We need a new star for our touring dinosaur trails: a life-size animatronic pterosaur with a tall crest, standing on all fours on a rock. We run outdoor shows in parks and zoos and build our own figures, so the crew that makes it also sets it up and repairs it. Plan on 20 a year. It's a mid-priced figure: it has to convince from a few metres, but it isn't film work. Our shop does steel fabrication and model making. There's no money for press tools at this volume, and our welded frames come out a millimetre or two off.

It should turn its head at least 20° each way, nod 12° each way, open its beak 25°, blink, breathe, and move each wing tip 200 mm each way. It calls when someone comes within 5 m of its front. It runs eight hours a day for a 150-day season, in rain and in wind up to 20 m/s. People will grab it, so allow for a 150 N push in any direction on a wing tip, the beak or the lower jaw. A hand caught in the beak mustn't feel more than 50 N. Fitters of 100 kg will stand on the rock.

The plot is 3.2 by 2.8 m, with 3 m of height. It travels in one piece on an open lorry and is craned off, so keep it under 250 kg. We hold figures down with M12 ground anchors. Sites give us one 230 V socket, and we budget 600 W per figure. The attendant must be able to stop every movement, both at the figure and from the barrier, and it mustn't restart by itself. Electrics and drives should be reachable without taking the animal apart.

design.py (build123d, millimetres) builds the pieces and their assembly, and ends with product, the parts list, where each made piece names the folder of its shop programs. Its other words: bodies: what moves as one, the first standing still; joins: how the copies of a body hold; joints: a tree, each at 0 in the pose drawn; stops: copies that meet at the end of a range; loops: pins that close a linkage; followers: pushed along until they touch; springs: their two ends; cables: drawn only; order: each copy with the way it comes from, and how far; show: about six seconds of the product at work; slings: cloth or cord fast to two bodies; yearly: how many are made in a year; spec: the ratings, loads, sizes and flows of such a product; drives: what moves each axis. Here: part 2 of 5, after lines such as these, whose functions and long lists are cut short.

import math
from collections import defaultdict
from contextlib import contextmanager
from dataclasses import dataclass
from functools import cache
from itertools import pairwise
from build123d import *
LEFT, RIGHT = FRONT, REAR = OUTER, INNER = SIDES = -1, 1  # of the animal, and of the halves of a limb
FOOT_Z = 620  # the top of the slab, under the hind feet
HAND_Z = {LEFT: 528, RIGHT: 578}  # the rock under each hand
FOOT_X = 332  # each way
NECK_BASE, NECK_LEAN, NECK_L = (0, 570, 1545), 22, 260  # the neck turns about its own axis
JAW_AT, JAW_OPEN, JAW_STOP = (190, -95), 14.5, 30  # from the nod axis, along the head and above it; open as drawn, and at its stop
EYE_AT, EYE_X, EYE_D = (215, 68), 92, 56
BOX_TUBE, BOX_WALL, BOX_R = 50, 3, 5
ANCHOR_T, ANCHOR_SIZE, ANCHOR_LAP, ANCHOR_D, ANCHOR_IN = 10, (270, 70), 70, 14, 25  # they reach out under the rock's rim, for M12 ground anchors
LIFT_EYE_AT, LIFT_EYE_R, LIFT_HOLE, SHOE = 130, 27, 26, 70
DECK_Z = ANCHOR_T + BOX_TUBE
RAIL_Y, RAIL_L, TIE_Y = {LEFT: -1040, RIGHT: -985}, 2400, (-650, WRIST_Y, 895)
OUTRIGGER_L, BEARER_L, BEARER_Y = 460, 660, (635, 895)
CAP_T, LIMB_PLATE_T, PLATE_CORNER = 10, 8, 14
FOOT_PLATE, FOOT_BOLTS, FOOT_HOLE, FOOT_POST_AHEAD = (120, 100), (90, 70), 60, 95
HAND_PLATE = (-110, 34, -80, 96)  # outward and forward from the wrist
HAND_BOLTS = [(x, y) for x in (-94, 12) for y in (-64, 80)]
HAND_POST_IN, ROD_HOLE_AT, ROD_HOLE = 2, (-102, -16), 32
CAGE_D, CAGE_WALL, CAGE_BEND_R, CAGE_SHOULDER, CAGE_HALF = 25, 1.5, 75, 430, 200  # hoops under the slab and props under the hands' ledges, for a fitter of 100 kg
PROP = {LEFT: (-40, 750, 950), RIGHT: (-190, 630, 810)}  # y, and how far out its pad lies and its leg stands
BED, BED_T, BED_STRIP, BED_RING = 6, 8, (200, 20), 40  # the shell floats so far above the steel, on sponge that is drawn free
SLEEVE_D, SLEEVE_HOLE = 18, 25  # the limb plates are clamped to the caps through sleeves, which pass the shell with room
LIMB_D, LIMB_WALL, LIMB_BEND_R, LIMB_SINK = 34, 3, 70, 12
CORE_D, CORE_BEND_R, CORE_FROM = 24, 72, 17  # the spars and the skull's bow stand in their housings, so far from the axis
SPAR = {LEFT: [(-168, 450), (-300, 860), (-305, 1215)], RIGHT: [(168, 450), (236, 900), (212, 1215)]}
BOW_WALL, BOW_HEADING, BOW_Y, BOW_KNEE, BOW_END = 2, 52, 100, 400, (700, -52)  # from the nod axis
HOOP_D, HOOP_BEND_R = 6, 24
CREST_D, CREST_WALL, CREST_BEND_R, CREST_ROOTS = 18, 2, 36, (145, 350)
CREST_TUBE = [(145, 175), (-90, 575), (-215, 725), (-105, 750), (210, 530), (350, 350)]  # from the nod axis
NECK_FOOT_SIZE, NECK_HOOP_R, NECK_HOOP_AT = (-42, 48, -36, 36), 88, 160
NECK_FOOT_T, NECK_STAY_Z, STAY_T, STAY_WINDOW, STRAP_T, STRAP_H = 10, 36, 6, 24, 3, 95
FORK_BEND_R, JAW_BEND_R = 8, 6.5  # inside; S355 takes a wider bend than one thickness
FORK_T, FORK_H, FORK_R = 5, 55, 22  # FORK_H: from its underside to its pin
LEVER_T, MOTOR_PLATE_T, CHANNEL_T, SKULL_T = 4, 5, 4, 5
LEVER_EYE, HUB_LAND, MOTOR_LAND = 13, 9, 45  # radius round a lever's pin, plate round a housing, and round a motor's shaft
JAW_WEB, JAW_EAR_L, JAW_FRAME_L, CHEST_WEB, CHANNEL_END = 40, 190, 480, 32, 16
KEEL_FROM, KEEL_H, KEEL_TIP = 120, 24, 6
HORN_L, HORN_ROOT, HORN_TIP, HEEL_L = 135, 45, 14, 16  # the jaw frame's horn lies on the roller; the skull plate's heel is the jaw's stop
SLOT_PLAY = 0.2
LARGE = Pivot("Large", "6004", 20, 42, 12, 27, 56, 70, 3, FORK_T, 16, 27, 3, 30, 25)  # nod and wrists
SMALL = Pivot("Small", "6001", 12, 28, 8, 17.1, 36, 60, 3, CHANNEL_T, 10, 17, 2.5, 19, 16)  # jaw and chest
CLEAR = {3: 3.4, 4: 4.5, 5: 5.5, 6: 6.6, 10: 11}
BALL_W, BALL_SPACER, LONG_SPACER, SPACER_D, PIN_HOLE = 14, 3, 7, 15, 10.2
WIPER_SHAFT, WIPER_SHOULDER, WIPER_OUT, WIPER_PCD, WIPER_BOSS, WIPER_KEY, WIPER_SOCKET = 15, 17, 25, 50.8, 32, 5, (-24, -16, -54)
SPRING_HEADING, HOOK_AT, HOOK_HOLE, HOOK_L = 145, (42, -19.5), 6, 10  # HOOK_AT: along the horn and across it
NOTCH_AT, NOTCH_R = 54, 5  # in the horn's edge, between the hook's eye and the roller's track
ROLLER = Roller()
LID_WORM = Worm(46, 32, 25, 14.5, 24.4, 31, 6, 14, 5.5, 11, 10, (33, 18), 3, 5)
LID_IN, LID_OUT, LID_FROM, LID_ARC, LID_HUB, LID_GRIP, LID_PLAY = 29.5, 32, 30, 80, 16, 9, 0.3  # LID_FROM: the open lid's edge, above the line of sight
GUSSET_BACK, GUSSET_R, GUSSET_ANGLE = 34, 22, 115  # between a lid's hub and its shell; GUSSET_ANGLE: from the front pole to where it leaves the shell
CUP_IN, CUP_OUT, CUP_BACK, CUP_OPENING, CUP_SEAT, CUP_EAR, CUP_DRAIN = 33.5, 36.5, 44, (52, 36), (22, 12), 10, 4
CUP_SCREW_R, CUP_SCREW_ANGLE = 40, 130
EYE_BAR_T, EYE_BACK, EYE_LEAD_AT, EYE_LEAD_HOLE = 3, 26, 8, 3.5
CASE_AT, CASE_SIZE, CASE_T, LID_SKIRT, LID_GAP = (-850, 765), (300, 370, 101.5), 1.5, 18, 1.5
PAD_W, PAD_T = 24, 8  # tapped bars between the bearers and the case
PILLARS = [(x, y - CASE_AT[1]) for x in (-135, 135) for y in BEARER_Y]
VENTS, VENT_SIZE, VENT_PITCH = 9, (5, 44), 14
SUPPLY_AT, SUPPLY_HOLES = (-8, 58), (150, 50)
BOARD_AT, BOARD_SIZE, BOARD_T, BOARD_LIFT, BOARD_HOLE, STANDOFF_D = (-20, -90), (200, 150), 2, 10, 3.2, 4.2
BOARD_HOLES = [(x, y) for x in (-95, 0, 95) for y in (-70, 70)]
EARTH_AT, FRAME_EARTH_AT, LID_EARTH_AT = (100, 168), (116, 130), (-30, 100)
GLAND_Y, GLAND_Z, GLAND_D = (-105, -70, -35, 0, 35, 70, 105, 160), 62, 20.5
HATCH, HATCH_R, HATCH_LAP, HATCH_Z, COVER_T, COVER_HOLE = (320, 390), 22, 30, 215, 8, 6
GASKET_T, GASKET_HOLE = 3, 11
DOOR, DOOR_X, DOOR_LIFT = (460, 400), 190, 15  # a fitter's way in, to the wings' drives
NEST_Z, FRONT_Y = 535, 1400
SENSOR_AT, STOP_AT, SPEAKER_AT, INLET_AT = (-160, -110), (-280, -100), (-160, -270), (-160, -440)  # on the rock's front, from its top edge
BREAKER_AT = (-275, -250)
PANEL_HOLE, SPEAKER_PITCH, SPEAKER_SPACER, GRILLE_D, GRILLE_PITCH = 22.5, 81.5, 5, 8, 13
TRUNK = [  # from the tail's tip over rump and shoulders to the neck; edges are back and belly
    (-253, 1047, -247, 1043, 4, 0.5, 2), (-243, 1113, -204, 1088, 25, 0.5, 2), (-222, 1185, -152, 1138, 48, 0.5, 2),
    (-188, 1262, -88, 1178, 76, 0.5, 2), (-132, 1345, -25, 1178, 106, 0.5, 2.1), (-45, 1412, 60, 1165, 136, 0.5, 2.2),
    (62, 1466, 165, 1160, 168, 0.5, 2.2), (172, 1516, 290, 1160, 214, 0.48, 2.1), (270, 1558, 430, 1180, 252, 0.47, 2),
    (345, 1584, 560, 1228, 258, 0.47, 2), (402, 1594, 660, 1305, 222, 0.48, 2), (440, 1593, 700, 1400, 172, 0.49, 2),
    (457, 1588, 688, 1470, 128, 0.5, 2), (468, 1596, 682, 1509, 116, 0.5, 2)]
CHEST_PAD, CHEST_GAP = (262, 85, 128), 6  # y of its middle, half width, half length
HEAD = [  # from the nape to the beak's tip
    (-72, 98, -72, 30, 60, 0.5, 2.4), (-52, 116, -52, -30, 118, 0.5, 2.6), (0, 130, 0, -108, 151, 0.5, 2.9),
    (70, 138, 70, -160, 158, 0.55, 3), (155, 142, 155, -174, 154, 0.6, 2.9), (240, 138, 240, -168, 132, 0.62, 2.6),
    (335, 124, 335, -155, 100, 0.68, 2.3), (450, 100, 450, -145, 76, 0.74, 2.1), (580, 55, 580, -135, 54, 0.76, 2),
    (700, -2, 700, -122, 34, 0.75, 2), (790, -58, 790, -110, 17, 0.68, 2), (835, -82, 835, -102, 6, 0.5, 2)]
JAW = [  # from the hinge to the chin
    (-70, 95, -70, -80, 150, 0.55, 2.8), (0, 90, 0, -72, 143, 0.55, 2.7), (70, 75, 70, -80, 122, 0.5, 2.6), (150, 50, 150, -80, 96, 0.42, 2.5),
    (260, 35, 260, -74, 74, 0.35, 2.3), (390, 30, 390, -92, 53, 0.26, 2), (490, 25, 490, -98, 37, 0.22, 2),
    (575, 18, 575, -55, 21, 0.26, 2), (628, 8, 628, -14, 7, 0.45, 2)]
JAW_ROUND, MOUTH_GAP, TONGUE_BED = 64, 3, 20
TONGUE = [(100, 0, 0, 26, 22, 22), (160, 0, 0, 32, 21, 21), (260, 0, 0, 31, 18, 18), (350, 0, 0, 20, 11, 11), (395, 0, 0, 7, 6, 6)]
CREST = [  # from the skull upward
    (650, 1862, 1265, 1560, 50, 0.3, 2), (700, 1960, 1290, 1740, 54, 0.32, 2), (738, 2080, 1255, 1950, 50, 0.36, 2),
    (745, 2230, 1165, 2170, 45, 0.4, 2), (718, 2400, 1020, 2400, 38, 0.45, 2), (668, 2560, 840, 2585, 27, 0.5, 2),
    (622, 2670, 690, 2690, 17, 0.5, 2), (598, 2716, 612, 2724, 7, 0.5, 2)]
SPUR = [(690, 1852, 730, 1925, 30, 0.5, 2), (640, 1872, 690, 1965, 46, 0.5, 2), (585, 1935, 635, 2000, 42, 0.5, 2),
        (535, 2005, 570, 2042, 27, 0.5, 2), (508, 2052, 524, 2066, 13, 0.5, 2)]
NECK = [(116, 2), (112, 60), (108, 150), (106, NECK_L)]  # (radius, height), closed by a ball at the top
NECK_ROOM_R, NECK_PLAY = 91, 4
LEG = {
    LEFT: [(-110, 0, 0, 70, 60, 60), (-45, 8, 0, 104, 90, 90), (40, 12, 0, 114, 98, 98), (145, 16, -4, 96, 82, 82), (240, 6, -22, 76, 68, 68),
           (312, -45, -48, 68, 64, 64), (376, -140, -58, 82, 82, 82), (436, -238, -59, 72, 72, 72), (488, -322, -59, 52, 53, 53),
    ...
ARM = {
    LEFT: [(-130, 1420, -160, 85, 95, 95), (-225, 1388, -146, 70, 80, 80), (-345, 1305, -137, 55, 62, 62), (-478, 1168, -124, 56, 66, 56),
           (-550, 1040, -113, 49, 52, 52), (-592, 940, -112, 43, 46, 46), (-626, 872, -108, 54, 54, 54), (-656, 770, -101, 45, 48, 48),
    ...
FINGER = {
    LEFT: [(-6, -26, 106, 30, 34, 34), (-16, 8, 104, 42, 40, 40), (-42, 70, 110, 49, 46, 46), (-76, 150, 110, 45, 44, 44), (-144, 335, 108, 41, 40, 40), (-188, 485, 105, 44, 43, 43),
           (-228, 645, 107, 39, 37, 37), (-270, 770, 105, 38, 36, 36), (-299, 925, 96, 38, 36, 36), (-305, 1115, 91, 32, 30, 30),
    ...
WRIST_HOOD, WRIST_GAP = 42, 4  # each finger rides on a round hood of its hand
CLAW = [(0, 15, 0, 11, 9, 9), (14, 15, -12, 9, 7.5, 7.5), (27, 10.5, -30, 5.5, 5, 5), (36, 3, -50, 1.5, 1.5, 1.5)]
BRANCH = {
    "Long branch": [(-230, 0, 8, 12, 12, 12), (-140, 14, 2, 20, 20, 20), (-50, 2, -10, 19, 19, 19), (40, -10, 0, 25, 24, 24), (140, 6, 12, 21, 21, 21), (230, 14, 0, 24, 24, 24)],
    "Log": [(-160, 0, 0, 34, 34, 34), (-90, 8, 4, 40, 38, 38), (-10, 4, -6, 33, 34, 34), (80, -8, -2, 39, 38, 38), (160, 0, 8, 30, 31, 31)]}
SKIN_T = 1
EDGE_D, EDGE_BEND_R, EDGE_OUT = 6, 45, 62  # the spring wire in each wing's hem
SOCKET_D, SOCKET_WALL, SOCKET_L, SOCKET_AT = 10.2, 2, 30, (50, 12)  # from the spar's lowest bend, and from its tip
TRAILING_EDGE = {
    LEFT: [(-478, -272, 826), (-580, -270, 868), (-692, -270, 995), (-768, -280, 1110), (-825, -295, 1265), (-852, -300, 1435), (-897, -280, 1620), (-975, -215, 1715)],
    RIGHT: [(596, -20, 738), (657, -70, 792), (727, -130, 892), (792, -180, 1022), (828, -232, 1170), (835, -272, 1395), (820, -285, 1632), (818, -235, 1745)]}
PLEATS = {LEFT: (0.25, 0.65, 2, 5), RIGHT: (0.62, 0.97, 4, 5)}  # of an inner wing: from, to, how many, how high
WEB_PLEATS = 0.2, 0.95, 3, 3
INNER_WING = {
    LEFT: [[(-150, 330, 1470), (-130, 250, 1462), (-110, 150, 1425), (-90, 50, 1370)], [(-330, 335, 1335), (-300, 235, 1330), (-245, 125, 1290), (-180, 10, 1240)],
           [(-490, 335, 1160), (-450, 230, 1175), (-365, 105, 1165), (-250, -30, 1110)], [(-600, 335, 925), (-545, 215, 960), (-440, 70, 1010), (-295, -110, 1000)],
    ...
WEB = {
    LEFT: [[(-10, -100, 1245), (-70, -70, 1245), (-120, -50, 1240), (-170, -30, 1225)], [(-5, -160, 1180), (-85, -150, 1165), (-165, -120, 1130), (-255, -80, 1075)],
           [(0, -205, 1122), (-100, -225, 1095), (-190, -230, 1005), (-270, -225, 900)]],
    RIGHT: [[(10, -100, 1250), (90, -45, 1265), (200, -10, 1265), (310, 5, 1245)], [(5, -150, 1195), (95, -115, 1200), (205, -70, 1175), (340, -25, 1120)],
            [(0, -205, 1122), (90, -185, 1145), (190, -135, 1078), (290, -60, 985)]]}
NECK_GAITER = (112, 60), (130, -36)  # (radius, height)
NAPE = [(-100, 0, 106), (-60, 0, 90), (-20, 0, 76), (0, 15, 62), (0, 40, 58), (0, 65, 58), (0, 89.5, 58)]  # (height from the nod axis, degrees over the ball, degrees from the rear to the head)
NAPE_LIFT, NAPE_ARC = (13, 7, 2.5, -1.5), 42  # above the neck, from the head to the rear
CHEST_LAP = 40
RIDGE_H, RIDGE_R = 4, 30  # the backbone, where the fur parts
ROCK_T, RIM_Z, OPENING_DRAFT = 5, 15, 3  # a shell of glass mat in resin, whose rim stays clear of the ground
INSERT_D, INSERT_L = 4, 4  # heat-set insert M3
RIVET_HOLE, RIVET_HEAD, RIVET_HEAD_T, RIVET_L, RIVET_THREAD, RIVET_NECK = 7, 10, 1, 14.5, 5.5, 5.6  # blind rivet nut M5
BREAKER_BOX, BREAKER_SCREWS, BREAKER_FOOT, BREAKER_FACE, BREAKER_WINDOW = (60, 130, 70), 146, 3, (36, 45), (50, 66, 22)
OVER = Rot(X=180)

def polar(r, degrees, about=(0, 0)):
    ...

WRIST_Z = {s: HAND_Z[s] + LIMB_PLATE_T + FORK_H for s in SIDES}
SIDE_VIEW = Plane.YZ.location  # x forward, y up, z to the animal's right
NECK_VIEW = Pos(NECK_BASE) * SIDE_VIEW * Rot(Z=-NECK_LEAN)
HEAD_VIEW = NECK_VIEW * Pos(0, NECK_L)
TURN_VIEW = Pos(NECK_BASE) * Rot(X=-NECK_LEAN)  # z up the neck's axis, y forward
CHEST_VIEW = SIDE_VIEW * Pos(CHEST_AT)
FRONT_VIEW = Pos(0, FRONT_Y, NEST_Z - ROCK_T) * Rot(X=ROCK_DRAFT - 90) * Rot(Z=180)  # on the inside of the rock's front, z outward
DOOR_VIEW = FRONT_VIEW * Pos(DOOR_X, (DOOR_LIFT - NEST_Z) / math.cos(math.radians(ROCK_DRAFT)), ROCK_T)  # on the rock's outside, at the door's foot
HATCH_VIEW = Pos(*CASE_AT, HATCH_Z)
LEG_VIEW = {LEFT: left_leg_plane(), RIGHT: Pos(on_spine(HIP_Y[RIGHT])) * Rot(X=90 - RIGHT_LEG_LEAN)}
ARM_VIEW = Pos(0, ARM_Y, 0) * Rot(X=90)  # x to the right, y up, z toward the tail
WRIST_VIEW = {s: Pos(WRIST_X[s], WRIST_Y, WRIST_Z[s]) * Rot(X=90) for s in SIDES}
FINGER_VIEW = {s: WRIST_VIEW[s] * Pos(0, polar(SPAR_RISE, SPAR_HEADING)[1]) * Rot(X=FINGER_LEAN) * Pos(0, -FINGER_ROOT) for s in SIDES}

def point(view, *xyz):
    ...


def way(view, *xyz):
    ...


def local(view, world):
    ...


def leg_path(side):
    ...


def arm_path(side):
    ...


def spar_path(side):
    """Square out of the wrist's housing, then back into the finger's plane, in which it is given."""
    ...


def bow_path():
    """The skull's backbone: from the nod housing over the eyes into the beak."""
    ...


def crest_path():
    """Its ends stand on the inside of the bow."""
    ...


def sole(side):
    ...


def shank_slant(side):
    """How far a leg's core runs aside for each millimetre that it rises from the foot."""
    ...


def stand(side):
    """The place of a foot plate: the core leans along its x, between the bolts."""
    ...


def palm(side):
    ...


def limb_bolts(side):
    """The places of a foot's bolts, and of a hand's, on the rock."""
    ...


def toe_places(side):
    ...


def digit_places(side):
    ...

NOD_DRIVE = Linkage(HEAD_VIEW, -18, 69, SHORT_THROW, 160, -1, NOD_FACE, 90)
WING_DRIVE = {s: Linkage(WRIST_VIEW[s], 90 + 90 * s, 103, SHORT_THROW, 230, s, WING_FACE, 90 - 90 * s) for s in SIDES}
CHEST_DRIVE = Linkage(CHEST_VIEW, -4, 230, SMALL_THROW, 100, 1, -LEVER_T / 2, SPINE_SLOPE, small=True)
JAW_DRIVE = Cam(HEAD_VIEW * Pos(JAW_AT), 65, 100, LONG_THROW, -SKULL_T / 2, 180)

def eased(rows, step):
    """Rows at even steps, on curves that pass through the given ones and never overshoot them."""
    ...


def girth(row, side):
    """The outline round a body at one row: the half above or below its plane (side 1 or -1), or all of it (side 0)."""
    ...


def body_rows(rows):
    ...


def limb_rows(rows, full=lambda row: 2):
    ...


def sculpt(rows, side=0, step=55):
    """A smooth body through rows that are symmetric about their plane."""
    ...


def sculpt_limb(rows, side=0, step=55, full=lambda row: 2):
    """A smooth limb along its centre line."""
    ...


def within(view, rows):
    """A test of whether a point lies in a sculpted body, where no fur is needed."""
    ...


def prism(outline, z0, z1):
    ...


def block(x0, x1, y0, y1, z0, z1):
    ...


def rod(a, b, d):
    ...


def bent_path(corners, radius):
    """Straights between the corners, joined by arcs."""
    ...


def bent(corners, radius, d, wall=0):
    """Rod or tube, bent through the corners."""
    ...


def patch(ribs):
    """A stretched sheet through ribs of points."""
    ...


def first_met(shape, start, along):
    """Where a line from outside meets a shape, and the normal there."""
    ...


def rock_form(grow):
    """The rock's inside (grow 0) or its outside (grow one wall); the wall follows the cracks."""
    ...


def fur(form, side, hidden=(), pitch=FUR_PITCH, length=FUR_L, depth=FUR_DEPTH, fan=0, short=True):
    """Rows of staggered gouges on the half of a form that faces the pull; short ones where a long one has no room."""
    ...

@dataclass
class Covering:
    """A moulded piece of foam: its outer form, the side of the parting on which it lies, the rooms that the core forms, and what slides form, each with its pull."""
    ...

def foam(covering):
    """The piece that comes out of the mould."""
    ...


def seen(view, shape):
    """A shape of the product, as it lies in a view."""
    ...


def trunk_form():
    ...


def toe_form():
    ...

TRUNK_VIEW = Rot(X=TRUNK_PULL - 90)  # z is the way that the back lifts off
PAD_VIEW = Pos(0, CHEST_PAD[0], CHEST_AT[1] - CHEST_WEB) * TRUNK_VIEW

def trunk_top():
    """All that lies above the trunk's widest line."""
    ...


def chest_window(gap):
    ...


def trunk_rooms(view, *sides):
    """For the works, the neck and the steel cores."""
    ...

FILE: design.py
def trunk_hidden(view):
    """Where limbs and neck lie on the trunk."""
    near_neck = lambda p: local(TURN_VIEW, point(view, *p)).Z > -12 and point(view, *p).Y > 420
    return [near_neck, *(within(seen(view, limb), limb_rows(rows[s][:5])) for s in SIDES for limb, rows in ((LEG_VIEW[s], LEG), (ARM_VIEW, ARM)))]


def collar():
    return TURN_VIEW * block(-140, 140, -135, 135, 0, 60)


def ridge_form():
    """It rises out of the back between the tail's tip and the shoulders."""
    rows, ridge = eased(body_rows(TRUNK), 55)[:-2], []
    for k, row in enumerate(rows):
        top, down = Vector(row[:2]), (Vector(row[2:4]) - Vector(row[:2])).normalized()
        radius = min(RIDGE_R, row[4] / 2)
        top += down * (radius / 2 if k in (0, len(rows) - 1) else -RIDGE_H * radius / RIDGE_R)
        ridge.append((top.X, top.Y, *tuple(top + down * 2 * radius)[:2], radius, radius, 0.5, 2))
    return SIDE_VIEW * Solid.make_loft([girth(row, 0) for row in ridge])


def back():
    form = seen(TRUNK_VIEW, trunk_form())
    coat = fur(form, 1, (*trunk_hidden(TRUNK_VIEW), lambda p: abs(p.X) < RIDGE_R * 0.7), fan=0.5)
    form = form.fuse(seen(TRUNK_VIEW, ridge_form())).cut(seen(TRUNK_VIEW, collar()))
    return Covering(form, 1, trunk_rooms(TRUNK_VIEW, *SIDES), fur=coat, half=seen(TRUNK_VIEW, trunk_top()))


def belly_half(side):
    form, top, window = sculpt(TRUNK), seen(SIDE_VIEW, trunk_top()), seen(SIDE_VIEW, chest_window(CHEST_LAP))
    coat = fur(form, side, (*trunk_hidden(SIDE_VIEW), window.is_inside, top.is_inside), pitch=24, length=84, short=False)
    rooms = *trunk_rooms(SIDE_VIEW, side), seen(SIDE_VIEW, collar()), seen(SIDE_VIEW, chest_window(CHEST_GAP)), top
    return Covering(form.cut(*coat), side, rooms, half=block(-600, 1000, 800, 1900, *sorted((0, side * 400))))


def chest_pad():
    under_lever = CHEST_VIEW * Rot(Z=CHEST_DRIVE.heading) * block(-400, 700, -CHEST_WEB - 400, -CHEST_WEB, -300, 300)
    return Covering(seen(PAD_VIEW, trunk_form() & chest_window(0)), -1, half=seen(PAD_VIEW, under_lever))


# ---------------------------------------------------------------- Neck and head
def neck_turned(profile, side):
    """Half of a body round the neck's axis, closed by a ball about the nod axis."""
    (base, foot), (ball, top) = profile[0], profile[-1]
    with BuildSketch(mode=Mode.PRIVATE) as outline:
        with BuildLine():
            Polyline((0, top + ball), (0, foot), (base, foot))
            Spline(*profile, tangents=(Vector(profile[1]) - Vector(profile[0]), (0, 1))) if len(profile) > 2 else Line(*profile)
            CenterArc((0, top), ball, 0, 90)
        make_face()
    return Solid.revolve(outline.face(), 180, Axis((0, 0, 0), (0, -side, 0)))


def neck_half(side):
    ball = NECK[-1][0]
    form = neck_turned(NECK, side)
    coat = fur(form, side, (lambda p: p.X > 40 and p.Y > 110,), pitch=21, length=56, depth=3.5)
    throat = prism([(0, NECK_L), *(polar(ball + 40, a, (0, NECK_L)) for a in (-62, -15, 35, 85))], -37, 37)
    reach = LARGE.span / 2 + FORK_T
    rooms = [rod((0, NECK_L, -70), (0, NECK_L, 70), 40), throat, rod((0, NECK_HOOP_AT - 4, 0), (0, NECK_HOOP_AT + 4, 0), 2 * NECK_HOOP_R + HOOP_D),
             block(-42, 42, NECK_L - FORK_H - 8, NECK_L + 44, -reach, reach)]
    if side < 0:
        return Covering(form, side, (rod((0, -10, 0), (0, NECK_L + 30, 0), 2 * NECK_ROOM_R), *rooms[:2], rooms[3]), fur=coat)
    return Covering(form, side, (block(-82, 82, -10, NECK_L + 30, -5, NECK_STAY_Z + STAY_T), *rooms), fur=coat)


def head_form():
    return sculpt(HEAD, step=60)


def spur_form():
    return seen(HEAD_VIEW, SIDE_VIEW * sculpt(SPUR, step=40))


def spur():
    """Its root clears the ball of the neck."""
    form, hidden = spur_form(), (within(Location(), body_rows(HEAD)), lambda p: p.length < NECK[-1][0] + 20)
    coat = [cut for side in SIDES for cut in fur(form, side, hidden, pitch=14, length=48, depth=3)]
    return Covering(form.cut(rod((0, 0, -100), (0, 0, 100), 2 * (NECK[-1][0] + NECK_PLAY))).cut(*coat), 0)


def tongue():
    return Covering(sculpt_limb(TONGUE, 1, step=40), 1)


def head_half(side):
    (jx, jy), (ex, ey), ball = JAW_AT, EYE_AT, NECK[-1][0] + NECK_PLAY
    scoop = Solid.make_sphere(74, Plane((ex + 42, ey - 4, side * 176)))
    form = sculpt(HEAD, side, step=60)
    coat = fur(form, side, (lambda p: p.X > 150 or p.Y < -60 or p.length < ball + 12 or p.X < 10 and abs(p.Z) < 125,), length=50, depth=3.5)
    socket = [(0, -NECK_L), (ball + 26, -NECK_L), *(polar(ball + 0.5, 3 + 11 * k) for k in range(8)), (0, polar(ball + 0.5, 80)[1])]
    swing = Solid.revolve(Face(Wire.make_polygon([(0, y, -side * r) for r, y in socket])), 360, Axis.Y)
    throat = Rot(Z=NOD_DRIVE.travel) * Solid.make_cone(NECK[-1][0], NECK[0][0] + NECK_PLAY, NECK_L, Plane((0, 0, 0), (0, 0, -side), (0, -1, 0)))  # room for the neck when the head is bowed
    mouth = [rod((jx, jy, -200), (jx, jy, 200), 2 * (JAW_ROUND + MOUTH_GAP)),
             prism([polar(240, -90 - JAW_STOP, JAW_AT), (900, -300), (900, jy + MOUTH_GAP), (jx - MOUTH_GAP, jy + MOUTH_GAP)], -200, 200)]
    works = [prism([(20, -70), (150, -125), (jx, -125), (272, -110), (272, -84), (300, -40), (340, -30), (340, 60), (318, 92), (50, 92), (20, 60)], -52, 52),
             prism([(310, 38), (382, 64), (382, 95), (310, 95)], -SKULL_T / 2, SKULL_T / 2)]  # the skull plate's nose, under the bow
    if side == LEFT:  # the jaw's motor
        works.append(prism([(184, -56), (270, -56), (270, -72), (388, -72), (388, -1), (346, -1), (326, 42), (184, 42)], -69, 10))
    rear, room = ex - CUP_BACK - EYE_BAR_T, CUP_OUT + 0.5
    eye = [rod((ex, ey, -EYE_X), (ex, ey, EYE_X), 2 * room), block(rear - 3, ex, ey - room, ey + room, -EYE_X, EYE_X), Pos(ex, ey, side * EYE_X) * cup_form(CUP_OUT, ex - rear),
           block(rear - LID_WORM.height - 3, rear + 1, ey - 19, ey + 19, -EYE_X - 18, EYE_X + 18), rod((ex + 2, ey, -200), (ex + 2, ey, 200), EYE_D + 2),
           block(ex - CUP_DRAIN, ex + CUP_DRAIN, ey - CUP_OUT + 1, ey, -200, 200)]
    roots = [rod((x, BOW_Y - 20), (x, CREST_TUBE[0][1]), CREST_D) for x in CREST_ROOTS]
    rooms = swing, throat, *mouth, *works, *eye, bent(bow_path(), CORE_BEND_R, CORE_D), *roots, spur_form()
    return Covering(form.cut(scoop), side, rooms, fur=coat)


def crest_half(side):
    form = seen(HEAD_VIEW, SIDE_VIEW * sculpt(CREST, side, step=80))
    coat = fur(form, side, (within(Location(), body_rows(HEAD)), lambda p: p.X < 90 and p.Y < 230), pitch=52, length=190, depth=3.5, short=False)
    return Covering(form, side, (head_form(), spur_form(), bent(crest_path(), CREST_BEND_R, CREST_D)), fur=coat)


def jaw_half(side):
    with BuildSketch(mode=Mode.PRIVATE) as profile:
        Circle(JAW_ROUND)
        Rectangle(700, 150, align=(Align.MIN, Align.MAX))
    form = sculpt(JAW, side) & Solid.extrude(Pos(Z=-200) * profile.face(), (0, 0, 400))
    reach = SMALL.span / 2 + CHANNEL_T
    works = prism([(-90, -JAW_WEB), (82, -JAW_WEB), (82, 90), (-90, 90)], -reach - 17, reach + 17)
    ears = prism([(70, -JAW_WEB), (JAW_EAR_L, -JAW_WEB), (JAW_EAR_L, -14), (70, -4)], -reach, reach)
    web = Rot(X=90) * prism(jaw_web(), JAW_WEB - CHANNEL_T, JAW_WEB)
    pin = rod((0, 0, -reach - 19), (0, 0, reach + 19), 27)
    mouth = Rot(X=90) * prism([(68, -48), (260, -41), (430, -13), (430, 13), (260, 41), (68, 48)], -10, TONGUE_BED)
    return Covering(form, side, (works, ears, web, Pos(0, -JAW_WEB) * prism(jaw_keel(), -LEVER_T / 2, LEVER_T / 2), mouth, pin))


def jaw_keel():
    """What stands on edge under the jaw frame's web."""
    return [(KEEL_FROM, 0), (KEEL_FROM, -KEEL_TIP), (JAW_EAR_L, -KEEL_H), (JAW_EAR_L + 40, -KEEL_H), (JAW_FRAME_L, -KEEL_TIP), (JAW_FRAME_L, 0)]


def jaw_web():
    """The tapering tongue of the jaw frame's web, ahead of its ears."""
    half = SMALL.span / 2 - JAW_BEND_R
    return [(JAW_EAR_L, -half), (JAW_FRAME_L, -8), (JAW_FRAME_L, 8), (JAW_EAR_L, half)]


# ---------------------------------------------------------------- Limbs
def under(view, z, *more):
    """What forms a sole: the ground, and what stands on it."""
    return [seen(view, solid) for solid in (*more, block(-1300, 1300, -1100, 900, z - 400, z))]


def leg_half(leg, side):
    view, (length, width) = LEG_VIEW[leg], FOOT_PLATE
    trunk, toes = seen(view, trunk_form()), [place * Pos(Z=-0.5) * toe_form() for place in toe_places(leg)]
    plate = stand(leg) * Solid.extrude(Pos(Z=-1) * RectangleRounded(length + 2, width + 2, 15, mode=Mode.PRIVATE).face(), (0, 0, LIMB_PLATE_T + 13))
    hidden = [within(seen(view, SIDE_VIEW), body_rows(TRUNK)), lambda p: point(view, *p).Z < FOOT_Z + 14, lambda p: any((point(view, *p) - place.position).length < 66 for place in toe_places(leg))]
    core = [local(view, p) for p in leg_path(leg)]
    core = [Vector(-60, 0, 0), *core[2 if leg == LEFT else 1:]]
    form = sculpt_limb(LEG[leg], side)
    slides = (under(view, FOOT_Z, plate, *toes), "+X" if leg == LEFT else "-Y"), ([trunk], "-X")
    return Covering(form, side, [bent(core, LIMB_BEND_R, LIMB_D)], slides, fur(form, side, hidden))


def hand_fullness(row):
    return 3.4 if row[4] > 100 else 2


def arm_half(arm, side):
    """side 1 is the rear half, which holds the wrist's works."""
    trunk, wrist = seen(ARM_VIEW, trunk_form()), seen(ARM_VIEW, WRIST_VIEW[arm])
    x0, x1, y0, y1 = HAND_PLATE
    box = lambda a, b, *rest: wrist * block(*sorted((arm * a, arm * b)), *rest)
    floor = -FORK_H - LIMB_PLATE_T
    plate = Pos(arm * (x0 + x1) / 2, (y0 + y1) / 2, -5) * RectangleRounded(x1 - x0 + 2, y1 - y0 + 2, PLATE_CORNER + 1, mode=Mode.PRIVATE).face()
    rooms = [bent([local(ARM_VIEW, p) for p in arm_path(arm)], LIMB_BEND_R, LIMB_D), seen(ARM_VIEW, palm(arm) * Solid.extrude(plate, (0, 0, LIMB_PLATE_T + 17))),
             wrist * rod((0, 0, -72), (0, 0, 52), LARGE.outside + 10), box(-26, 26, floor, 0, -60, 46)]
    if side > 0:
        handed = lambda *corners: [(arm * x, y) for x, y in corners]
        slot = prism(handed((-12, 0), (-8, 60), (50, 60), (15, 0)), -60, CORE_D / 2 + WRIST_GAP)
        over_hood = prism(handed((-35, 34), (-35, 150), (140, 150), (140, 0), (20, 14)), -60, 200) - rod((0, 0, -70), (0, 0, 210), 2 * WRIST_HOOD)
        rooms += [box(-120, 0, floor, 35, -60, 36), wrist * slot, wrist * over_hood]
    hidden = [within(seen(ARM_VIEW, SIDE_VIEW), body_rows(TRUNK)), lambda p: p.Y < WRIST_Z[arm] + 160]
    form = sculpt_limb(ARM[arm], side, step=45, full=hand_fullness)
    digits = [place * Pos(Z=-0.5) * toe_form() for place in digit_places(arm)]
    return Covering(form, side, rooms, [(under(ARM_VIEW, HAND_Z[arm], *digits), "-Y"), ([trunk], "+X" if arm == LEFT else "-X")], fur(form, side, hidden, pitch=22))


def finger_form(wing, side=0):
    return sculpt_limb(FINGER[wing], side, step=70)


def finger_half(wing, side):
    """Its foot is hollowed to the hand's hood."""
    wrist, reach = seen(FINGER_VIEW[wing], WRIST_VIEW[wing]), WRIST_HOOD + WRIST_GAP
    hood = wrist * rod((0, 0, -150), (0, 0, 150), 2 * reach).fuse(block(-reach, reach, -200, 0, -150, 150))
    _, bend, *beyond = spar_path(wing)
    along = (beyond[0] - bend).normalized()
    rooms = bent([bend, *beyond], CORE_BEND_R, CORE_D), rod(bend - along * 45, bend + along * 14, CORE_D + 16)
    if side > 0:
        sockets = (seen(FINGER_VIEW[wing], place) * rod((0, 0, -CORE_D), (0, 0, EDGE_OUT), SOCKET_D) for place in wire_sockets(wing))
        return Covering(finger_form(wing, side) - hood, side, (*rooms, *sockets))
    return Covering(finger_form(wing, side), side, (hood, *rooms))


# ---------------------------------------------------------------- Membranes
def wire_sockets(side):
    """They stand on the back of a spar, near its root and its tip."""
    path = spar_path(side)
    return [FINGER_VIEW[side] * Pos(a + (b - a).normalized() * far) * Pos(Z=CORE_D / 2) for (a, b), far in zip((path[1:3], path[:-3:-1]), SOCKET_AT)]


def edge_path(side):
    """From the root's socket out along the seam of the two membranes, up the trailing edge, and into the tip's socket."""
    root, tip = wire_sockets(side)
    return [root.position, point(root, 0, 0, EDGE_OUT), *map(Vector, TRAILING_EDGE[side]), point(tip, 0, 0, EDGE_OUT), tip.position]


def make_edge_wire(side):
    return bent(edge_path(side), EDGE_BEND_R, EDGE_D)


def make_wire_socket():
    return make_ring(SOCKET_D - 2 * SOCKET_WALL, SOCKET_D, SOCKET_L)


def taut(a, b):
    return [a + (b - a) * k / 3 for k in range(4)]


@cache
def outer_ribs(side, count=64):
    """Straight from the spar to the wire, on whose upper side they lie; the first is the seam."""
    _, seam, *corners, tip = edge_path(side)
    start = seam + (corners[0] - seam).normalized() * EDGE_BEND_R / 2
    spar = bent_path([start, *(point(FINGER_VIEW[side], *at) for at in SPAR[side][:-1]), tip - Vector(0, 0, 2 * SOCKET_D)], 10 * EDGE_BEND_R)
    edge, ribs = bent_path(corners, EDGE_BEND_R).trim(0, 0.975), []
    for k in range(count + 1):
        a, b = spar @ (k / count), edge @ (k / count)
        lift = (b - a).cross(edge % (k / count)).normalized() * side * (EDGE_D + SKIN_T + SLOT_PLAY) / 2
        ribs.append(taut(a + (a - b).normalized() * EDGE_OUT * math.tanh(k / 3) * (1 - k / count) ** 2 + lift, b + lift))
    return ribs


def inner_ribs(side):
    return [*INNER_WING[side], outer_ribs(side)[0]]


def membrane_view(ribs):
    """A view that looks square at a membrane."""
    cells = [(Vector(b[k + 1]) - Vector(a[k])).cross(Vector(b[k]) - Vector(a[k + 1])) for a, b in pairwise(ribs) for k in range(3)]
    return Plane(Vector(ribs[len(ribs) // 2][1]), z_dir=sum((cell.normalized() for cell in cells), Vector())).location


def pleated(ribs, first=0, last=1, count=0, height=0):
    """Close ribs between the given ones, with creases that run along them and die out at their ends."""
    rows, close = eased([[v for p in reversed(rib) for v in p] for rib in ribs], 10), []
    for i, row in enumerate(rows):
        phase = min(max((i / (len(rows) - 1) - first) / (last - first), 0), 1)
        close.append([Vector(row[k:k + 3]) + (0, 0, height * math.sin(math.pi * count * phase) ** 2 * (k in (3, 6))) for k in (9, 6, 3, 0)])
    return close


def membrane(ribs, *limbs, pleats=()):
    """A sheet that reaches a little beyond the ribs, and its outline between the limbs, both in the membrane's view."""
    beyond = lambda row, far: [row[0] + (row[0] - row[1]) * far, *row, row[-1] + (row[-1] - row[-2]) * far]
    view = membrane_view(ribs)
    ribs = pleated([[local(view, p) for p in rib] for rib in ribs], *pleats)
    between = patch(ribs)
    for limb in limbs:
        between = max(between.cut(seen(view, limb)).faces(), key=lambda f: f.area)
    rim, runs = [edge for edge in between.outer_wire().order_edges() if edge.length > 5], []
    for edge, following in pairwise([*rim, rim[0]]):
        count, flipped = 2 + round(edge.length / 25), following.distance_to(edge @ 0) < following.distance_to(edge @ 1)
        runs.append([tuple(edge @ abs(flipped - k / count))[:2] for k in range(count)])
    edges = [Edge.make_spline([*run, following[0]]) for run, following in pairwise([*runs, runs[0]])]
    return patch([beyond(list(row), 1) for row in zip(*(beyond(rib, 0.1) for rib in ribs))]), Face(Wire(edges))


def inner_wing(side):
    limbs = trunk_form(), ARM_VIEW * sculpt_limb(ARM[side], step=45, full=hand_fullness), LEG_VIEW[side] * sculpt_limb(LEG[side])
    return membrane(inner_ribs(side), *limbs, FINGER_VIEW[side] * finger_form(side), pleats=PLEATS[side])


def outer_wing(side):
    return membrane(outer_ribs(side), FINGER_VIEW[side] * finger_form(side))


def web(side):
    return membrane(WEB[side], trunk_form(), LEG_VIEW[side] * sculpt_limb(LEG[side]), pleats=WEB_PLEATS)


def nape_ribs(side):
    def spot(height, over, around, lift):
        back, aside = polar(NECK[-1][0] + lift * (1 - height / 100) - height / 60, around)
        out, up = polar(aside, over)
        return point(HEAD_VIEW, -back, height + up, side * out)

    return [[spot(height, over, around - NAPE_ARC * k / 3, lift) for k, lift in enumerate(NAPE_LIFT)] for height, over, around in NAPE]


def nape_gaiter(side):
    return membrane(nape_ribs(side), HEAD_VIEW * head_form(), HEAD_VIEW * spur_form(), NECK_VIEW * neck_turned(NECK, side))


def chest_gaiter():
    """It lies on the pad and on the belly round it, in the pad's view turned over."""
    trunk, (_, *half) = seen(PAD_VIEW * OVER, trunk_form()), CHEST_PAD
    width, length = (2 * (size + CHEST_LAP) for size in half)
    sheet = patch([[first_met(trunk, (width * i / 11, length * k / 11, 300), (0, 0, -1))[0] + (0, 0, SKIN_T / 2) for i in range(-6, 7)] for k in range(-6, 7)])
    return sheet, RectangleRounded(width, length, 60 + CHEST_LAP, mode=Mode.PRIVATE).face()


def neck_gaiter(margin=0):
    """Its inside: a skirt that flares from the neck onto the shoulders."""
    top, bottom = (Vector(0, -r, z) for r, z in NECK_GAITER)
    skirt = Face.revolve(Edge.make_line(top + (top - bottom).normalized() * margin, bottom), 360, Axis.Z)
    return max(skirt.cut(Pos(Z=-margin) * seen(TURN_VIEW, trunk_form() - collar())).faces(), key=lambda f: f.area)


def trimmed(sheet, outline):
    """The underside of a membrane."""
    return (Pos(Z=-SKIN_T / 2) * sheet & Solid.extrude(Pos(Z=-1000) * outline, (0, 0, 2500))).face()


def skin(sheet, outline):
    underside = trimmed(sheet, outline)
    with BuildPart() as piece:
        thicken(underside, amount=SKIN_T, normal_override=(0, 0, 1))
    return piece.part


def branch(name):
    return Covering(sculpt_limb(BRANCH[name], step=45), 0)


def make_back():
    return foam(back())


def make_belly_half(side):
    return foam(belly_half(side))


def make_chest_pad():
    return foam(chest_pad())


def make_neck_half(side):
    return foam(neck_half(side))


def make_head_half(side):
    return foam(head_half(side))


def make_crest_half(side):
    return foam(crest_half(side))


def make_jaw_half(side):
    return foam(jaw_half(side))


def make_spur():
    return foam(spur())


def make_tongue():
    return foam(tongue())


def make_leg_half(leg, side):
    return foam(leg_half(leg, side))


def make_arm_half(arm, side):
    return foam(arm_half(arm, side))


def make_finger_half(wing, side):
    return foam(finger_half(wing, side))


def make_toe():
    return foam(Covering(toe_form(), 1))


def make_branch(name):
    return foam(branch(name))


def make_inner_wing(side):
    return skin(*inner_wing(side))


def make_outer_wing(side):
    return skin(*outer_wing(side))


def make_web(side):
    return skin(*web(side))


def make_nape_gaiter(side):
    return skin(*nape_gaiter(side))


def make_chest_gaiter():
    return skin(*chest_gaiter())


def make_neck_gaiter():
    skirt, slant = neck_gaiter(), Vector(NECK_GAITER[1]) - NECK_GAITER[0]
    with BuildPart() as gaiter:
        extrude(skirt, amount=SKIN_T * slant.length / slant.X, dir=(0, 0, 1))
        split(bisect_by=Plane.XY.offset(NECK_GAITER[0][1] + SLOT_PLAY), keep=Keep.BOTTOM)
    return gaiter.part


def make_claw():
    with BuildPart() as claw:
        add(sculpt_limb(CLAW, step=7))
    return claw.part


# ---------------------------------------------------------------- Eyes; each piece lies about the middle of its eye, with x forward
LID_ROOT = LID_WORM.out - LID_GRIP - CUP_BACK - EYE_BAR_T


def make_eyelid(side):
    """A slice of a shell that rolls down over the eye, with a gusset to the hub that takes the motor's flatted shaft."""
    with BuildPart() as lid:
        with BuildSketch(Plane.XY.rotated((90 - LID_FROM - LID_ARC, 0, 0))):
            Circle(LID_OUT)
            Polygon((0, 0), polar(LID_OUT, GUSSET_ANGLE), (-GUSSET_BACK, GUSSET_R), (-GUSSET_BACK, 0), align=None)
            with Locations((0, LID_HUB / 4)):
                Rectangle(2 * CUP_BACK, LID_OUT, align=(Align.CENTER, Align.MIN), mode=Mode.INTERSECT)
        revolve(axis=Axis.X, revolution_arc=LID_ARC)
        with BuildSketch(Plane.YZ.offset(LID_ROOT)):
            Circle(LID_HUB / 2)
        extrude(amount=-LID_ROOT - LID_IN / 2)
        Sphere(LID_IN, rotation=(0, 90, 0), mode=Mode.SUBTRACT)
        with BuildSketch(Plane.YZ.offset(LID_ROOT)):
            Circle(LID_WORM.shaft / 2 + LID_PLAY / 2)
            with Locations((0, LID_WORM.flat - LID_WORM.shaft / 2 + LID_PLAY / 2)):
                Rectangle(LID_HUB, LID_HUB, align=(Align.CENTER, Align.MIN), mode=Mode.SUBTRACT)
        extrude(amount=LID_GRIP + 1, mode=Mode.SUBTRACT)
        with BuildSketch():
            with Locations((LID_ROOT + LID_GRIP / 2, 0)):
                Circle(INSERT_D / 2)  # for the set screw's insert
        extrude(amount=LID_HUB, mode=Mode.SUBTRACT)
        if side == LEFT:
            mirror(about=Plane.XY, mode=Mode.REPLACE)
    return lid.part


def cup_form(radius, length):
    """A dome ahead of the eye's middle, on a barrel behind it."""
    with BuildPart(mode=Mode.PRIVATE) as form:
        with BuildSketch(Plane.XZ):
            with BuildLine():
                Polyline((radius, 0), (-length, 0), (-length, -radius), (0, -radius))
                CenterArc((0, 0), radius, -90, 90)
            make_face()
        revolve(axis=Axis.X)
    return form.solid()


def cup_screws():
    """Outward and up from a lid's shaft."""
    return [polar(CUP_SCREW_R, s * CUP_SCREW_ANGLE) for s in SIDES]

def make_eye_socket(side):
    """A closed cup round eye and lid, bedded on the eye bar in sealant. Rain that comes in runs out over the cheek."""
    outside, inside = cup_form(CUP_OUT, CUP_BACK), cup_form(CUP_IN, CUP_BACK)
    ears = [(y, z) for z, y in cup_screws()]
    with BuildPart() as cup:
        add(outside)
        with BuildSketch(Plane.YZ.offset(-CUP_BACK)):
            with Locations(*ears):
                Circle(CUP_EAR / 2)
        extrude(amount=CUP_EAR)
        add(inside, mode=Mode.SUBTRACT)
        with BuildSketch(Plane.XY.offset(-EYE_BACK)):  # the eye's seat
            Circle(CUP_SEAT[0] / 2)
        extrude(amount=-CUP_SEAT[1])
        with BuildSketch():
            Circle(CLEAR[6] / 2)
            with Locations((0, EYE_LEAD_AT)):
                Circle(EYE_LEAD_HOLE / 2)
        extrude(amount=-2 * CUP_OUT, mode=Mode.SUBTRACT)
        with BuildSketch():
            Ellipse(CUP_OPENING[0] / 2, CUP_OPENING[1] / 2)
            with Locations((0, CUP_DRAIN / 2 - CUP_IN - 0.5)):
                Circle(CUP_DRAIN / 2)
        extrude(amount=2 * CUP_OUT, mode=Mode.SUBTRACT)
        with BuildSketch(Plane.YZ.offset(-CUP_BACK)):
            with Locations(*ears):
                Circle(INSERT_D / 2)
        extrude(amount=INSERT_L + 3, mode=Mode.SUBTRACT)
        if side == LEFT:
            mirror(about=Plane.XY, mode=Mode.REPLACE)
    return cup.part


# ================================================================ Rock
def grid(width, length, about=(0, 0)):
    return [(about[0] + x * width / 2, about[1] + y * length / 2) for x in (-1, 1) for y in (-1, 1)]


def rock_openings():
    """For the door, the hatch, the harnesses and the wings' pushrods; each narrows upward, so that the plug lets go."""
    (width, height), draft = DOOR, DOOR[1] * math.tan(math.radians(OPENING_DRAFT))
    half = [(width / 2, -ROCK_T), (width / 2 - draft, height - HATCH_R), (width / 2 - draft - HATCH_R, height)]
    doorway = Pos(-DOOR_X, FRONT_Y) * Rot(X=90) * prism([*half, *((-x, y) for x, y in reversed(half))], -90, 0)
    outlines = [HATCH_VIEW * RectangleRounded(*HATCH, HATCH_R, mode=Mode.PRIVATE)]
    for s in SIDES:
        outlines += [sole(s) * Circle(FOOT_HOLE / 2, mode=Mode.PRIVATE), palm(s) * Pos(s * ROD_HOLE_AT[0], ROD_HOLE_AT[1]) * Circle(ROD_HOLE / 2, mode=Mode.PRIVATE)]
    return [doorway, *(Solid.extrude_taper(Pos(Z=-ROCK_T - 1) * outline.face(), (0, 0, ROCK_T + 2), OPENING_DRAFT) for outline in outlines)]


def hatch_screws():
    """In the middle of the lap: at the corners, and halfway between them."""
    (x, y), slant = (side / 2 for side in HATCH), polar(HATCH_R + HATCH_LAP / 2, 45)[0] - HATCH_R
    return [*grid(2 * (x + slant), 2 * (y + slant)), *((s * (x + HATCH_LAP / 2), 0) for s in SIDES), *((0, s * (y + HATCH_LAP / 2)) for s in SIDES)]


def door_screws():
    return grid(DOOR[0] + HATCH_LAP, DOOR[1] - 2 * HATCH_LAP, (0, DOOR[1] / 2))


def breaker_screws():
    return [(BREAKER_AT[0], BREAKER_AT[1] + end * BREAKER_SCREWS / 2) for end in (-1, 1)]


def rock_top_holes():
    """(point on the outside, diameter): for the hatch's rivet nuts and the limbs' sleeves."""
    return [*((point(HATCH_VIEW, *at), RIVET_HOLE) for at in hatch_screws()), *((bolt.position, SLEEVE_HOLE) for s in SIDES for bolts in limb_bolts(s) for bolt in bolts)]


def rock_front_holes():
    """(point on the outside, diameter): for sensor, stop button, the station's lead, breaker box, loudspeaker and the door's rivet nuts."""
    grille = [SPEAKER_AT, *(polar(GRILLE_PITCH * ring, 60 * k / ring, SPEAKER_AT) for ring in (1, 2, 3) for k in range(6 * ring))]
    holes = [(SENSOR_AT, PANEL_HOLE), (STOP_AT, PANEL_HOLE), (INLET_AT, GLAND_D), *((p, CLEAR[4]) for p in grid(SPEAKER_PITCH, SPEAKER_PITCH, SPEAKER_AT)),
             (BREAKER_AT, GLAND_D), *((p, CLEAR[4]) for p in breaker_screws()), *((p, GRILLE_D) for p in grille)]
    return [*((point(FRONT_VIEW, *p, ROCK_T), d) for p, d in holes), *((point(DOOR_VIEW, *p), RIVET_HOLE) for p in door_screws())]


def make_rock():
    outside, inside, openings = rock_form(ROCK_T), rock_form(0), rock_openings()
    with BuildPart() as rock:
        add(outside)
        add(inside, mode=Mode.SUBTRACT)
        split(bisect_by=Plane.XY.offset(RIM_Z))
        add(openings, mode=Mode.SUBTRACT)
        drills = [(rock_top_holes(), Vector(0, 0, 1)), (rock_front_holes(), way(FRONT_VIEW, 0, 0, 1))]
        add([rod(at + out, at - out * (ROCK_T + 1), d) for holes, out in drills for at, d in holes], mode=Mode.SUBTRACT)
    return rock.part


def hatch_outline():
    return RectangleRounded(*(side + 2 * HATCH_LAP for side in HATCH), HATCH_R + HATCH_LAP, mode=Mode.PRIVATE)


def make_hatch():
    with BuildPart() as hatch:
        with BuildSketch():
            add(hatch_outline())
            with Locations(*hatch_screws()):
                Circle(COVER_HOLE / 2, mode=Mode.SUBTRACT)
        extrude(amount=COVER_T)
    return hatch.part


def make_hatch_gasket():
    """Closed-cell sponge, drawn free. The hatch squeezes it by a third, down to the washers on the rivet nuts."""
    with BuildPart() as gasket:
        with BuildSketch():
            add(hatch_outline())
            RectangleRounded(*HATCH, HATCH_R, mode=Mode.SUBTRACT)
            with Locations(*hatch_screws()):
                Circle(GASKET_HOLE / 2, mode=Mode.SUBTRACT)
        extrude(amount=GASKET_T)
    return gasket.part


def make_door():
    """It stands off the rock by the rivet nuts' heads, and the gap airs the inside."""
    with BuildPart() as door:
        with BuildSketch():
            RectangleRounded(DOOR[0] + 2 * HATCH_LAP, DOOR[1] + HATCH_LAP / 2, HATCH_R, align=(Align.CENTER, Align.MIN))
            with Locations(*door_screws()):
                Circle(COVER_HOLE / 2, mode=Mode.SUBTRACT)
        extrude(amount=COVER_T)
    return door.part


# ================================================================ Base frame
def box_tube(length):
    with BuildPart() as tube:
        with BuildSketch():
            RectangleRounded(BOX_TUBE, BOX_TUBE, BOX_R)
            RectangleRounded(BOX_TUBE - 2 * BOX_WALL, BOX_TUBE - 2 * BOX_WALL, BOX_R - BOX_WALL, mode=Mode.SUBTRACT)
        extrude(amount=length)
    return tube.part


def make_rail():
    return box_tube(RAIL_L)


def make_tie():
    return box_tube(2 * FOOT_X - BOX_TUBE)


def make_outrigger():
    return box_tube(OUTRIGGER_L)


def make_bearer():
    return box_tube(BEARER_L)


def pad_taps():
    """(x, thread): for two of the case's pillars, and for the frame's earth screw."""
    return [*((x, 5) for x in sorted({x for x, _ in PILLARS})), (FRAME_EARTH_AT[0], 4)]


def make_case_pad():
    with BuildPart() as pad:
        with BuildSketch():
            RectangleRounded(CASE_SIZE[0] - 4 * CASE_T, PAD_W, 2 * CASE_T)
            for x, d in pad_taps():
                with Locations((x, 0)):
                    Circle(d / 2, mode=Mode.SUBTRACT)  # tapped
        extrude(amount=PAD_T)
    return pad.part


def make_foot_post():
    return box_tube(FOOT_Z - ROCK_T - BED - CAP_T - DECK_Z)


def make_hand_post(side):
    return box_tube(HAND_Z[side] - ROCK_T - BED - CAP_T - DECK_Z)


def make_anchor_plate():
    """Its origin lies under the rail's end."""
    with BuildPart() as plate:
        with BuildSketch():
            with Locations((-ANCHOR_LAP, 0)):
                RectangleRounded(*ANCHOR_SIZE, PLATE_CORNER, align=(Align.MIN, Align.CENTER))
            with Locations((ANCHOR_SIZE[0] - ANCHOR_LAP - ANCHOR_IN, 0)):
                Circle(ANCHOR_D / 2, mode=Mode.SUBTRACT)
        extrude(amount=ANCHOR_T)
    return plate.part


def lug(radius, height, hole, thickness):
    """An eye that stands on a plate; its origin is the hole."""
    with BuildPart() as eye:
        with BuildSketch():
            Circle(radius)
            Rectangle(2 * radius, height, align=(Align.CENTER, Align.MAX))
            Circle(hole / 2, mode=Mode.SUBTRACT)
        extrude(amount=thickness)
    return eye.part


def make_lifting_eye():
    """The figure is lifted whole, on four slings from a spreader, and travels on an open lorry."""
    return lug(LIFT_EYE_R, LIFT_EYE_R, LIFT_HOLE, ANCHOR_T)


def make_shoe():
    with BuildPart() as shoe:
        with BuildSketch():
            RectangleRounded(SHOE, SHOE, PLATE_CORNER)
        extrude(amount=ANCHOR_T)
    return shoe.part


def foot_cap_taps(side):
    return [tuple(local(sole(side), point(stand(side), *at)))[:2] for at in grid(*FOOT_BOLTS)]


def make_foot_cap(side):
    """It lies under the foot plate, and reaches forward onto its post."""
    with BuildPart() as cap:
        with BuildSketch():
            with Locations(sole(side).inverse() * stand(side)):
                RectangleRounded(*FOOT_PLATE, PLATE_CORNER)
            RectangleRounded(BOX_TUBE + 2 * CAP_T, FOOT_POST_AHEAD + BOX_TUBE / 2 + CAP_T, PLATE_CORNER, align=(Align.CENTER, Align.MIN))
            Circle(FOOT_HOLE / 2, mode=Mode.SUBTRACT)
            with Locations(*foot_cap_taps(side)):
                Circle(10 / 2, mode=Mode.SUBTRACT)  # M10
        extrude(amount=CAP_T)
    return cap.part


def hand_sized(thickness, bolt):
    """The plate under a right hand; the left one is the same, turned over."""
    x0, x1, y0, y1 = HAND_PLATE
    with BuildPart() as plate:
        with BuildSketch():
            with Locations((x0, y0)):
                RectangleRounded(x1 - x0, y1 - y0, PLATE_CORNER, align=Align.MIN)
            with Locations(ROD_HOLE_AT):
                Circle(ROD_HOLE / 2, mode=Mode.SUBTRACT)
                Rectangle(ROD_HOLE, ROD_HOLE, align=(Align.MAX, Align.CENTER), mode=Mode.SUBTRACT)
            with Locations(*HAND_BOLTS):
                Circle(bolt / 2, mode=Mode.SUBTRACT)
        extrude(amount=thickness)
    return plate.part


def make_hand_cap():
    return hand_sized(CAP_T, 10)  # M10


def make_hand_plate():
    return hand_sized(LIMB_PLATE_T, CLEAR[10])


def make_foot_plate(side):
    """The leg's core passes aslant through its slot."""
    slant = shank_slant(side)
    run = math.hypot(slant.X, slant.Y)
    with BuildPart() as plate:
        with BuildSketch():
            RectangleRounded(*FOOT_PLATE, PLATE_CORNER)
            with Locations((run * (LIMB_SINK - LIMB_PLATE_T / 2), 0)):
                SlotOverall(LIMB_D * slant.length + LIMB_PLATE_T * run + SLOT_PLAY, LIMB_D + SLOT_PLAY, mode=Mode.SUBTRACT)
            with GridLocations(*FOOT_BOLTS, 2, 2):
                Circle(CLEAR[10] / 2, mode=Mode.SUBTRACT)
        extrude(amount=LIMB_PLATE_T)
    return plate.part


def wiper_holes():
    return [polar(WIPER_PCD / 2, 120 * k) for k in range(3)]


def wiper_seat():
    """The holes for a wiper motor's pilot and its three screws."""
    with BuildSketch(mode=Mode.PRIVATE) as seat:
        Circle(WIPER_BOSS / 2 + SLOT_PLAY)
        with Locations(*wiper_holes()):
            Circle(CLEAR[6] / 2)
    return seat.sketch


def worm_seat(worm):
    """The holes for a worm motor's bush and its four screws."""
    with BuildSketch(mode=Mode.PRIVATE) as seat:
        Circle(worm.boss / 2 + 0.5)
        with Locations(*worm.holes):
            Circle(CLEAR[worm.screw] / 2)
    return seat.sketch


def make_wing_motor_plate():
    """Its straight edge, at +x, is welded to the hand's post."""
    reach = -WING_DRIVE[RIGHT].shaft[0] - HAND_POST_IN - BOX_TUBE / 2
    with BuildPart() as plate:
        with BuildSketch():
            Circle(MOTOR_LAND)
            Rectangle(reach, 2 * MOTOR_LAND, align=(Align.MIN, Align.CENTER))
            add(wiper_seat(), mode=Mode.SUBTRACT)
        extrude(amount=MOTOR_PLATE_T)
    return plate.part


def under_rock(top):
    """How high above the rails a tube lies that carries a top of the rock."""
    return top - ROCK_T - BED - CAGE_D / 2 - DECK_Z


def cage_path():
    half = [(FOOT_X, 0), (FOOT_X, CAGE_SHOULDER - DECK_Z), (CAGE_HALF, under_rock(FOOT_Z))]
    return [*half, *((-x, y) for x, y in reversed(half))]


def make_cage_hoop():
    return bent(cage_path(), CAGE_BEND_R, CAGE_D, CAGE_WALL)


def prop_path(side):
    """From a rail up under a hand's ledge, and down to the ground."""
    top, leg = under_rock(HAND_Z[side]), PROP[side][2]
    return [(side * x, y) for x, y in ((FOOT_X, 0), (FOOT_X, top), (leg, top), (leg, -DECK_Z))]


def make_ledge_prop(side):
    return bent(prop_path(side), CAGE_BEND_R, CAGE_D, CAGE_WALL)


def make_bedding_strip():
    with BuildPart() as strip:
        with BuildSketch():
            RectangleRounded(*BED_STRIP, 2)
        extrude(amount=BED_T)
    return strip.part


def make_bedding_ring():
    return make_ring(SLEEVE_D, BED_RING, BED_T)


def make_limb_sleeve():
    return make_ring(CLEAR[10], SLEEVE_D, ROCK_T + BED)


# ================================================================ Folded sheet
@dataclass(frozen=True)
class Flange:
    """What is bent up from one edge of a flat web. Its place lies on the outer corner line, with x along that line and y away from the web."""
    place: Location
    face: Face
    angle: float = 90


@dataclass(frozen=True)
class Folding:
    """A web on z = 0 and its flanges, each drawn to the outer corner lines and bent to one inside radius."""
    web: Face
    thickness: float
    radius: float
    flanges: tuple

    def setback(self, flange):
        return (self.radius + self.thickness) * math.tan(math.radians(flange.angle / 2))

    def leaf(self, flange):
        """The flat part of a flange."""
        return flange.face.split(Plane.ZX.offset(self.setback(flange)), Keep.TOP)

    def root(self, flange):
        """The ends of its bend, along x."""
        return sorted(v.X for v in self.leaf(flange).edges().sort_by(Axis.Y)[0].vertices())

    def floor(self):
        """The flat part of the web."""
        web = self.web
        for flange in self.flanges:
            web = web.split(Plane(flange.place * Plane.ZX.offset(-self.setback(flange)).location), Keep.BOTTOM)
        return web


def folded(folding):
    t = folding.thickness
    with BuildPart() as piece:
        extrude(folding.floor(), amount=t, dir=(0, 0, 1))
        for flange in folding.flanges:
            back, (x0, x1) = folding.setback(flange), folding.root(flange)
            section = Face(Wire.make_polygon([(x0, -back, 0), (x1, -back, 0), (x1, -back, t), (x0, -back, t)]))
            add(flange.place * Solid.revolve(section, flange.angle, Axis((0, -back, folding.radius + t), (1, 0, 0))))
            add(flange.place * Rot(X=flange.angle) * Solid.extrude(folding.leaf(flange), (0, 0, t)))
    return piece.part


def channel(web, left, right, pivot, radius):
    """A web along x with an ear on each side, far enough apart for a pivot's housing."""
    return Folding(web, pivot.cheek, radius, (Flange(Pos(0, pivot.reach), left), Flange(Rot(Z=180) * Pos(0, pivot.reach), right.mirror(Plane.YZ))))


def fork_folding():
    with BuildSketch(mode=Mode.PRIVATE) as web:
        Rectangle(2 * FORK_R, 2 * LARGE.reach)
    with BuildSketch(mode=Mode.PRIVATE) as cheek:
        Rectangle(2 * FORK_R, FORK_H, align=(Align.CENTER, Align.MIN))
        with Locations((0, FORK_H)):
            Circle(FORK_R)
            Circle(LARGE.hole / 2, mode=Mode.SUBTRACT)
    return channel(web.face(), cheek.face(), cheek.face(), LARGE, FORK_BEND_R)


def make_fork():
    return folded(fork_folding())


def jaw_ear(side):
    """The right one has the horn."""
    horn, edge = Pos(0, JAW_WEB) * Rot(Z=JAW_DRIVE.crank + JAW_OPEN), -ROLLER.seat / 2
    with BuildSketch(mode=Mode.PRIVATE) as ear:
        Polygon((-CHANNEL_END, 0), (JAW_EAR_L, 0), (JAW_EAR_L, JAW_WEB - 14), (80, JAW_WEB - 4), (CHANNEL_END, JAW_WEB + CHANNEL_END), (-CHANNEL_END, JAW_WEB + CHANNEL_END), align=None)
        fillet(ear.vertices().filter_by_position(Axis.Y, 1, 2 * JAW_WEB), 8)
        if side == RIGHT:
            with Locations(horn):
                Polygon((0, edge), (0, edge - HORN_ROOT), (HORN_L, edge - HORN_TIP), (HORN_L, edge), align=None)
            with Locations(horn * Pos(NOTCH_AT, edge)):  # the spring's end coil swings in here as the jaw shuts
                Circle(NOTCH_R, mode=Mode.SUBTRACT)
            with Locations(horn * Pos(HOOK_AT)):  # the eye for the spring's hook
                Circle(HOOK_L)
                Circle(HOOK_HOLE / 2, mode=Mode.SUBTRACT)
        with Locations((0, JAW_WEB)):
            Circle(SMALL.hole / 2, mode=Mode.SUBTRACT)
    return ear.face()


def jaw_folding():
    with BuildSketch(mode=Mode.PRIVATE) as web:
        with Locations((-CHANNEL_END, 0)):
            Rectangle(JAW_EAR_L + CHANNEL_END, 2 * SMALL.reach, align=(Align.MIN, Align.CENTER))
        Polygon(*jaw_web(), align=None)
    return channel(web.face(), jaw_ear(LEFT), jaw_ear(RIGHT), SMALL, JAW_BEND_R)


def make_jaw_frame():
    return folded(jaw_folding())


def make_jaw_keel():
    with BuildPart() as keel:
        with BuildSketch():
            Polygon(*jaw_keel(), align=None)
        extrude(amount=LEVER_T)
    return keel.part


def chest_folding():
    length = CHEST_DRIVE.lever + 2 * CHANNEL_END
    with BuildSketch(mode=Mode.PRIVATE) as web:
        with Locations((-CHANNEL_END, 0)):
            Rectangle(length, 2 * SMALL.reach, align=(Align.MIN, Align.CENTER))
    with BuildSketch(mode=Mode.PRIVATE) as ear:
        with Locations((-CHANNEL_END, 0)):
            Rectangle(length, CHEST_WEB + CHANNEL_END, align=Align.MIN)
        fillet(ear.vertices().group_by(Axis.Y)[-1], CHANNEL_END)
        with Locations((0, CHEST_WEB)):
            Circle(SMALL.hole / 2, mode=Mode.SUBTRACT)
        with Locations((CHEST_DRIVE.lever, CHEST_WEB)):
            Circle(PIN_HOLE / 2, mode=Mode.SUBTRACT)
    return channel(web.face(), ear.face(), ear.face(), SMALL, CHANNEL_T)


def make_chest_lever():
    return folded(chest_folding())


def tray(floor, size, walls):
    """A floor with four walls, whose corners stay open by the bends' radius."""
    places = [Rot(Z=90 * k) * Pos(0, size[(k + 1) % 2] / 2) for k in range(4)]
    return Folding(floor, CASE_T, CASE_T, tuple(Flange(place, wall) for place, wall in zip(places, walls)))


def case_folding():
    width, length, height = CASE_SIZE
    with BuildSketch(mode=Mode.PRIVATE) as floor:
        Rectangle(width, length)
        with Locations(*PILLARS):
            Circle(CLEAR[5] / 2, mode=Mode.SUBTRACT)
        with Locations(*grid(*SUPPLY_HOLES, SUPPLY_AT), EARTH_AT, FRAME_EARTH_AT):
            Circle(CLEAR[4] / 2, mode=Mode.SUBTRACT)
        with Locations(*((BOARD_AT[0] + x, BOARD_AT[1] + y) for x, y in BOARD_HOLES)):
            Circle(STANDOFF_D / 2, mode=Mode.SUBTRACT)
    walls = []
    for k in range(4):
        with BuildSketch(mode=Mode.PRIVATE) as wall:
            Rectangle(CASE_SIZE[k % 2] - 6 * CASE_T, height, align=(Align.CENTER, Align.MIN))
            if k == 3:
                with Locations(*((-y, GLAND_Z) for y in GLAND_Y)):
                    Circle(GLAND_D / 2, mode=Mode.SUBTRACT)
            elif k != 2:
                with Locations((0, height / 2)), GridLocations(VENT_PITCH, 0, VENTS, 1):
                    SlotOverall(*reversed(VENT_SIZE), rotation=90, mode=Mode.SUBTRACT)
        walls.append(wall.face())
    return tray(floor.face(), CASE_SIZE, walls)


def make_case():
    return folded(case_folding())


def lid_folding():
    size = [side + 2 * (CASE_T + LID_GAP) for side in CASE_SIZE[:2]]
    with BuildSketch(mode=Mode.PRIVATE) as top:
        Rectangle(*size)
        with Locations(*PILLARS):
            Circle(CLEAR[5] / 2, mode=Mode.SUBTRACT)
        with Locations((LID_EARTH_AT[0], -LID_EARTH_AT[1])):  # the lid is made upside down
            Circle(CLEAR[4] / 2, mode=Mode.SUBTRACT)
    skirts = [Rectangle(size[k % 2] - 6 * CASE_T, LID_SKIRT, align=(Align.CENTER, Align.MIN), mode=Mode.PRIVATE).face() for k in range(4)]
    return tray(top.face(), size, skirts)


def make_case_lid():
    return folded(lid_folding())
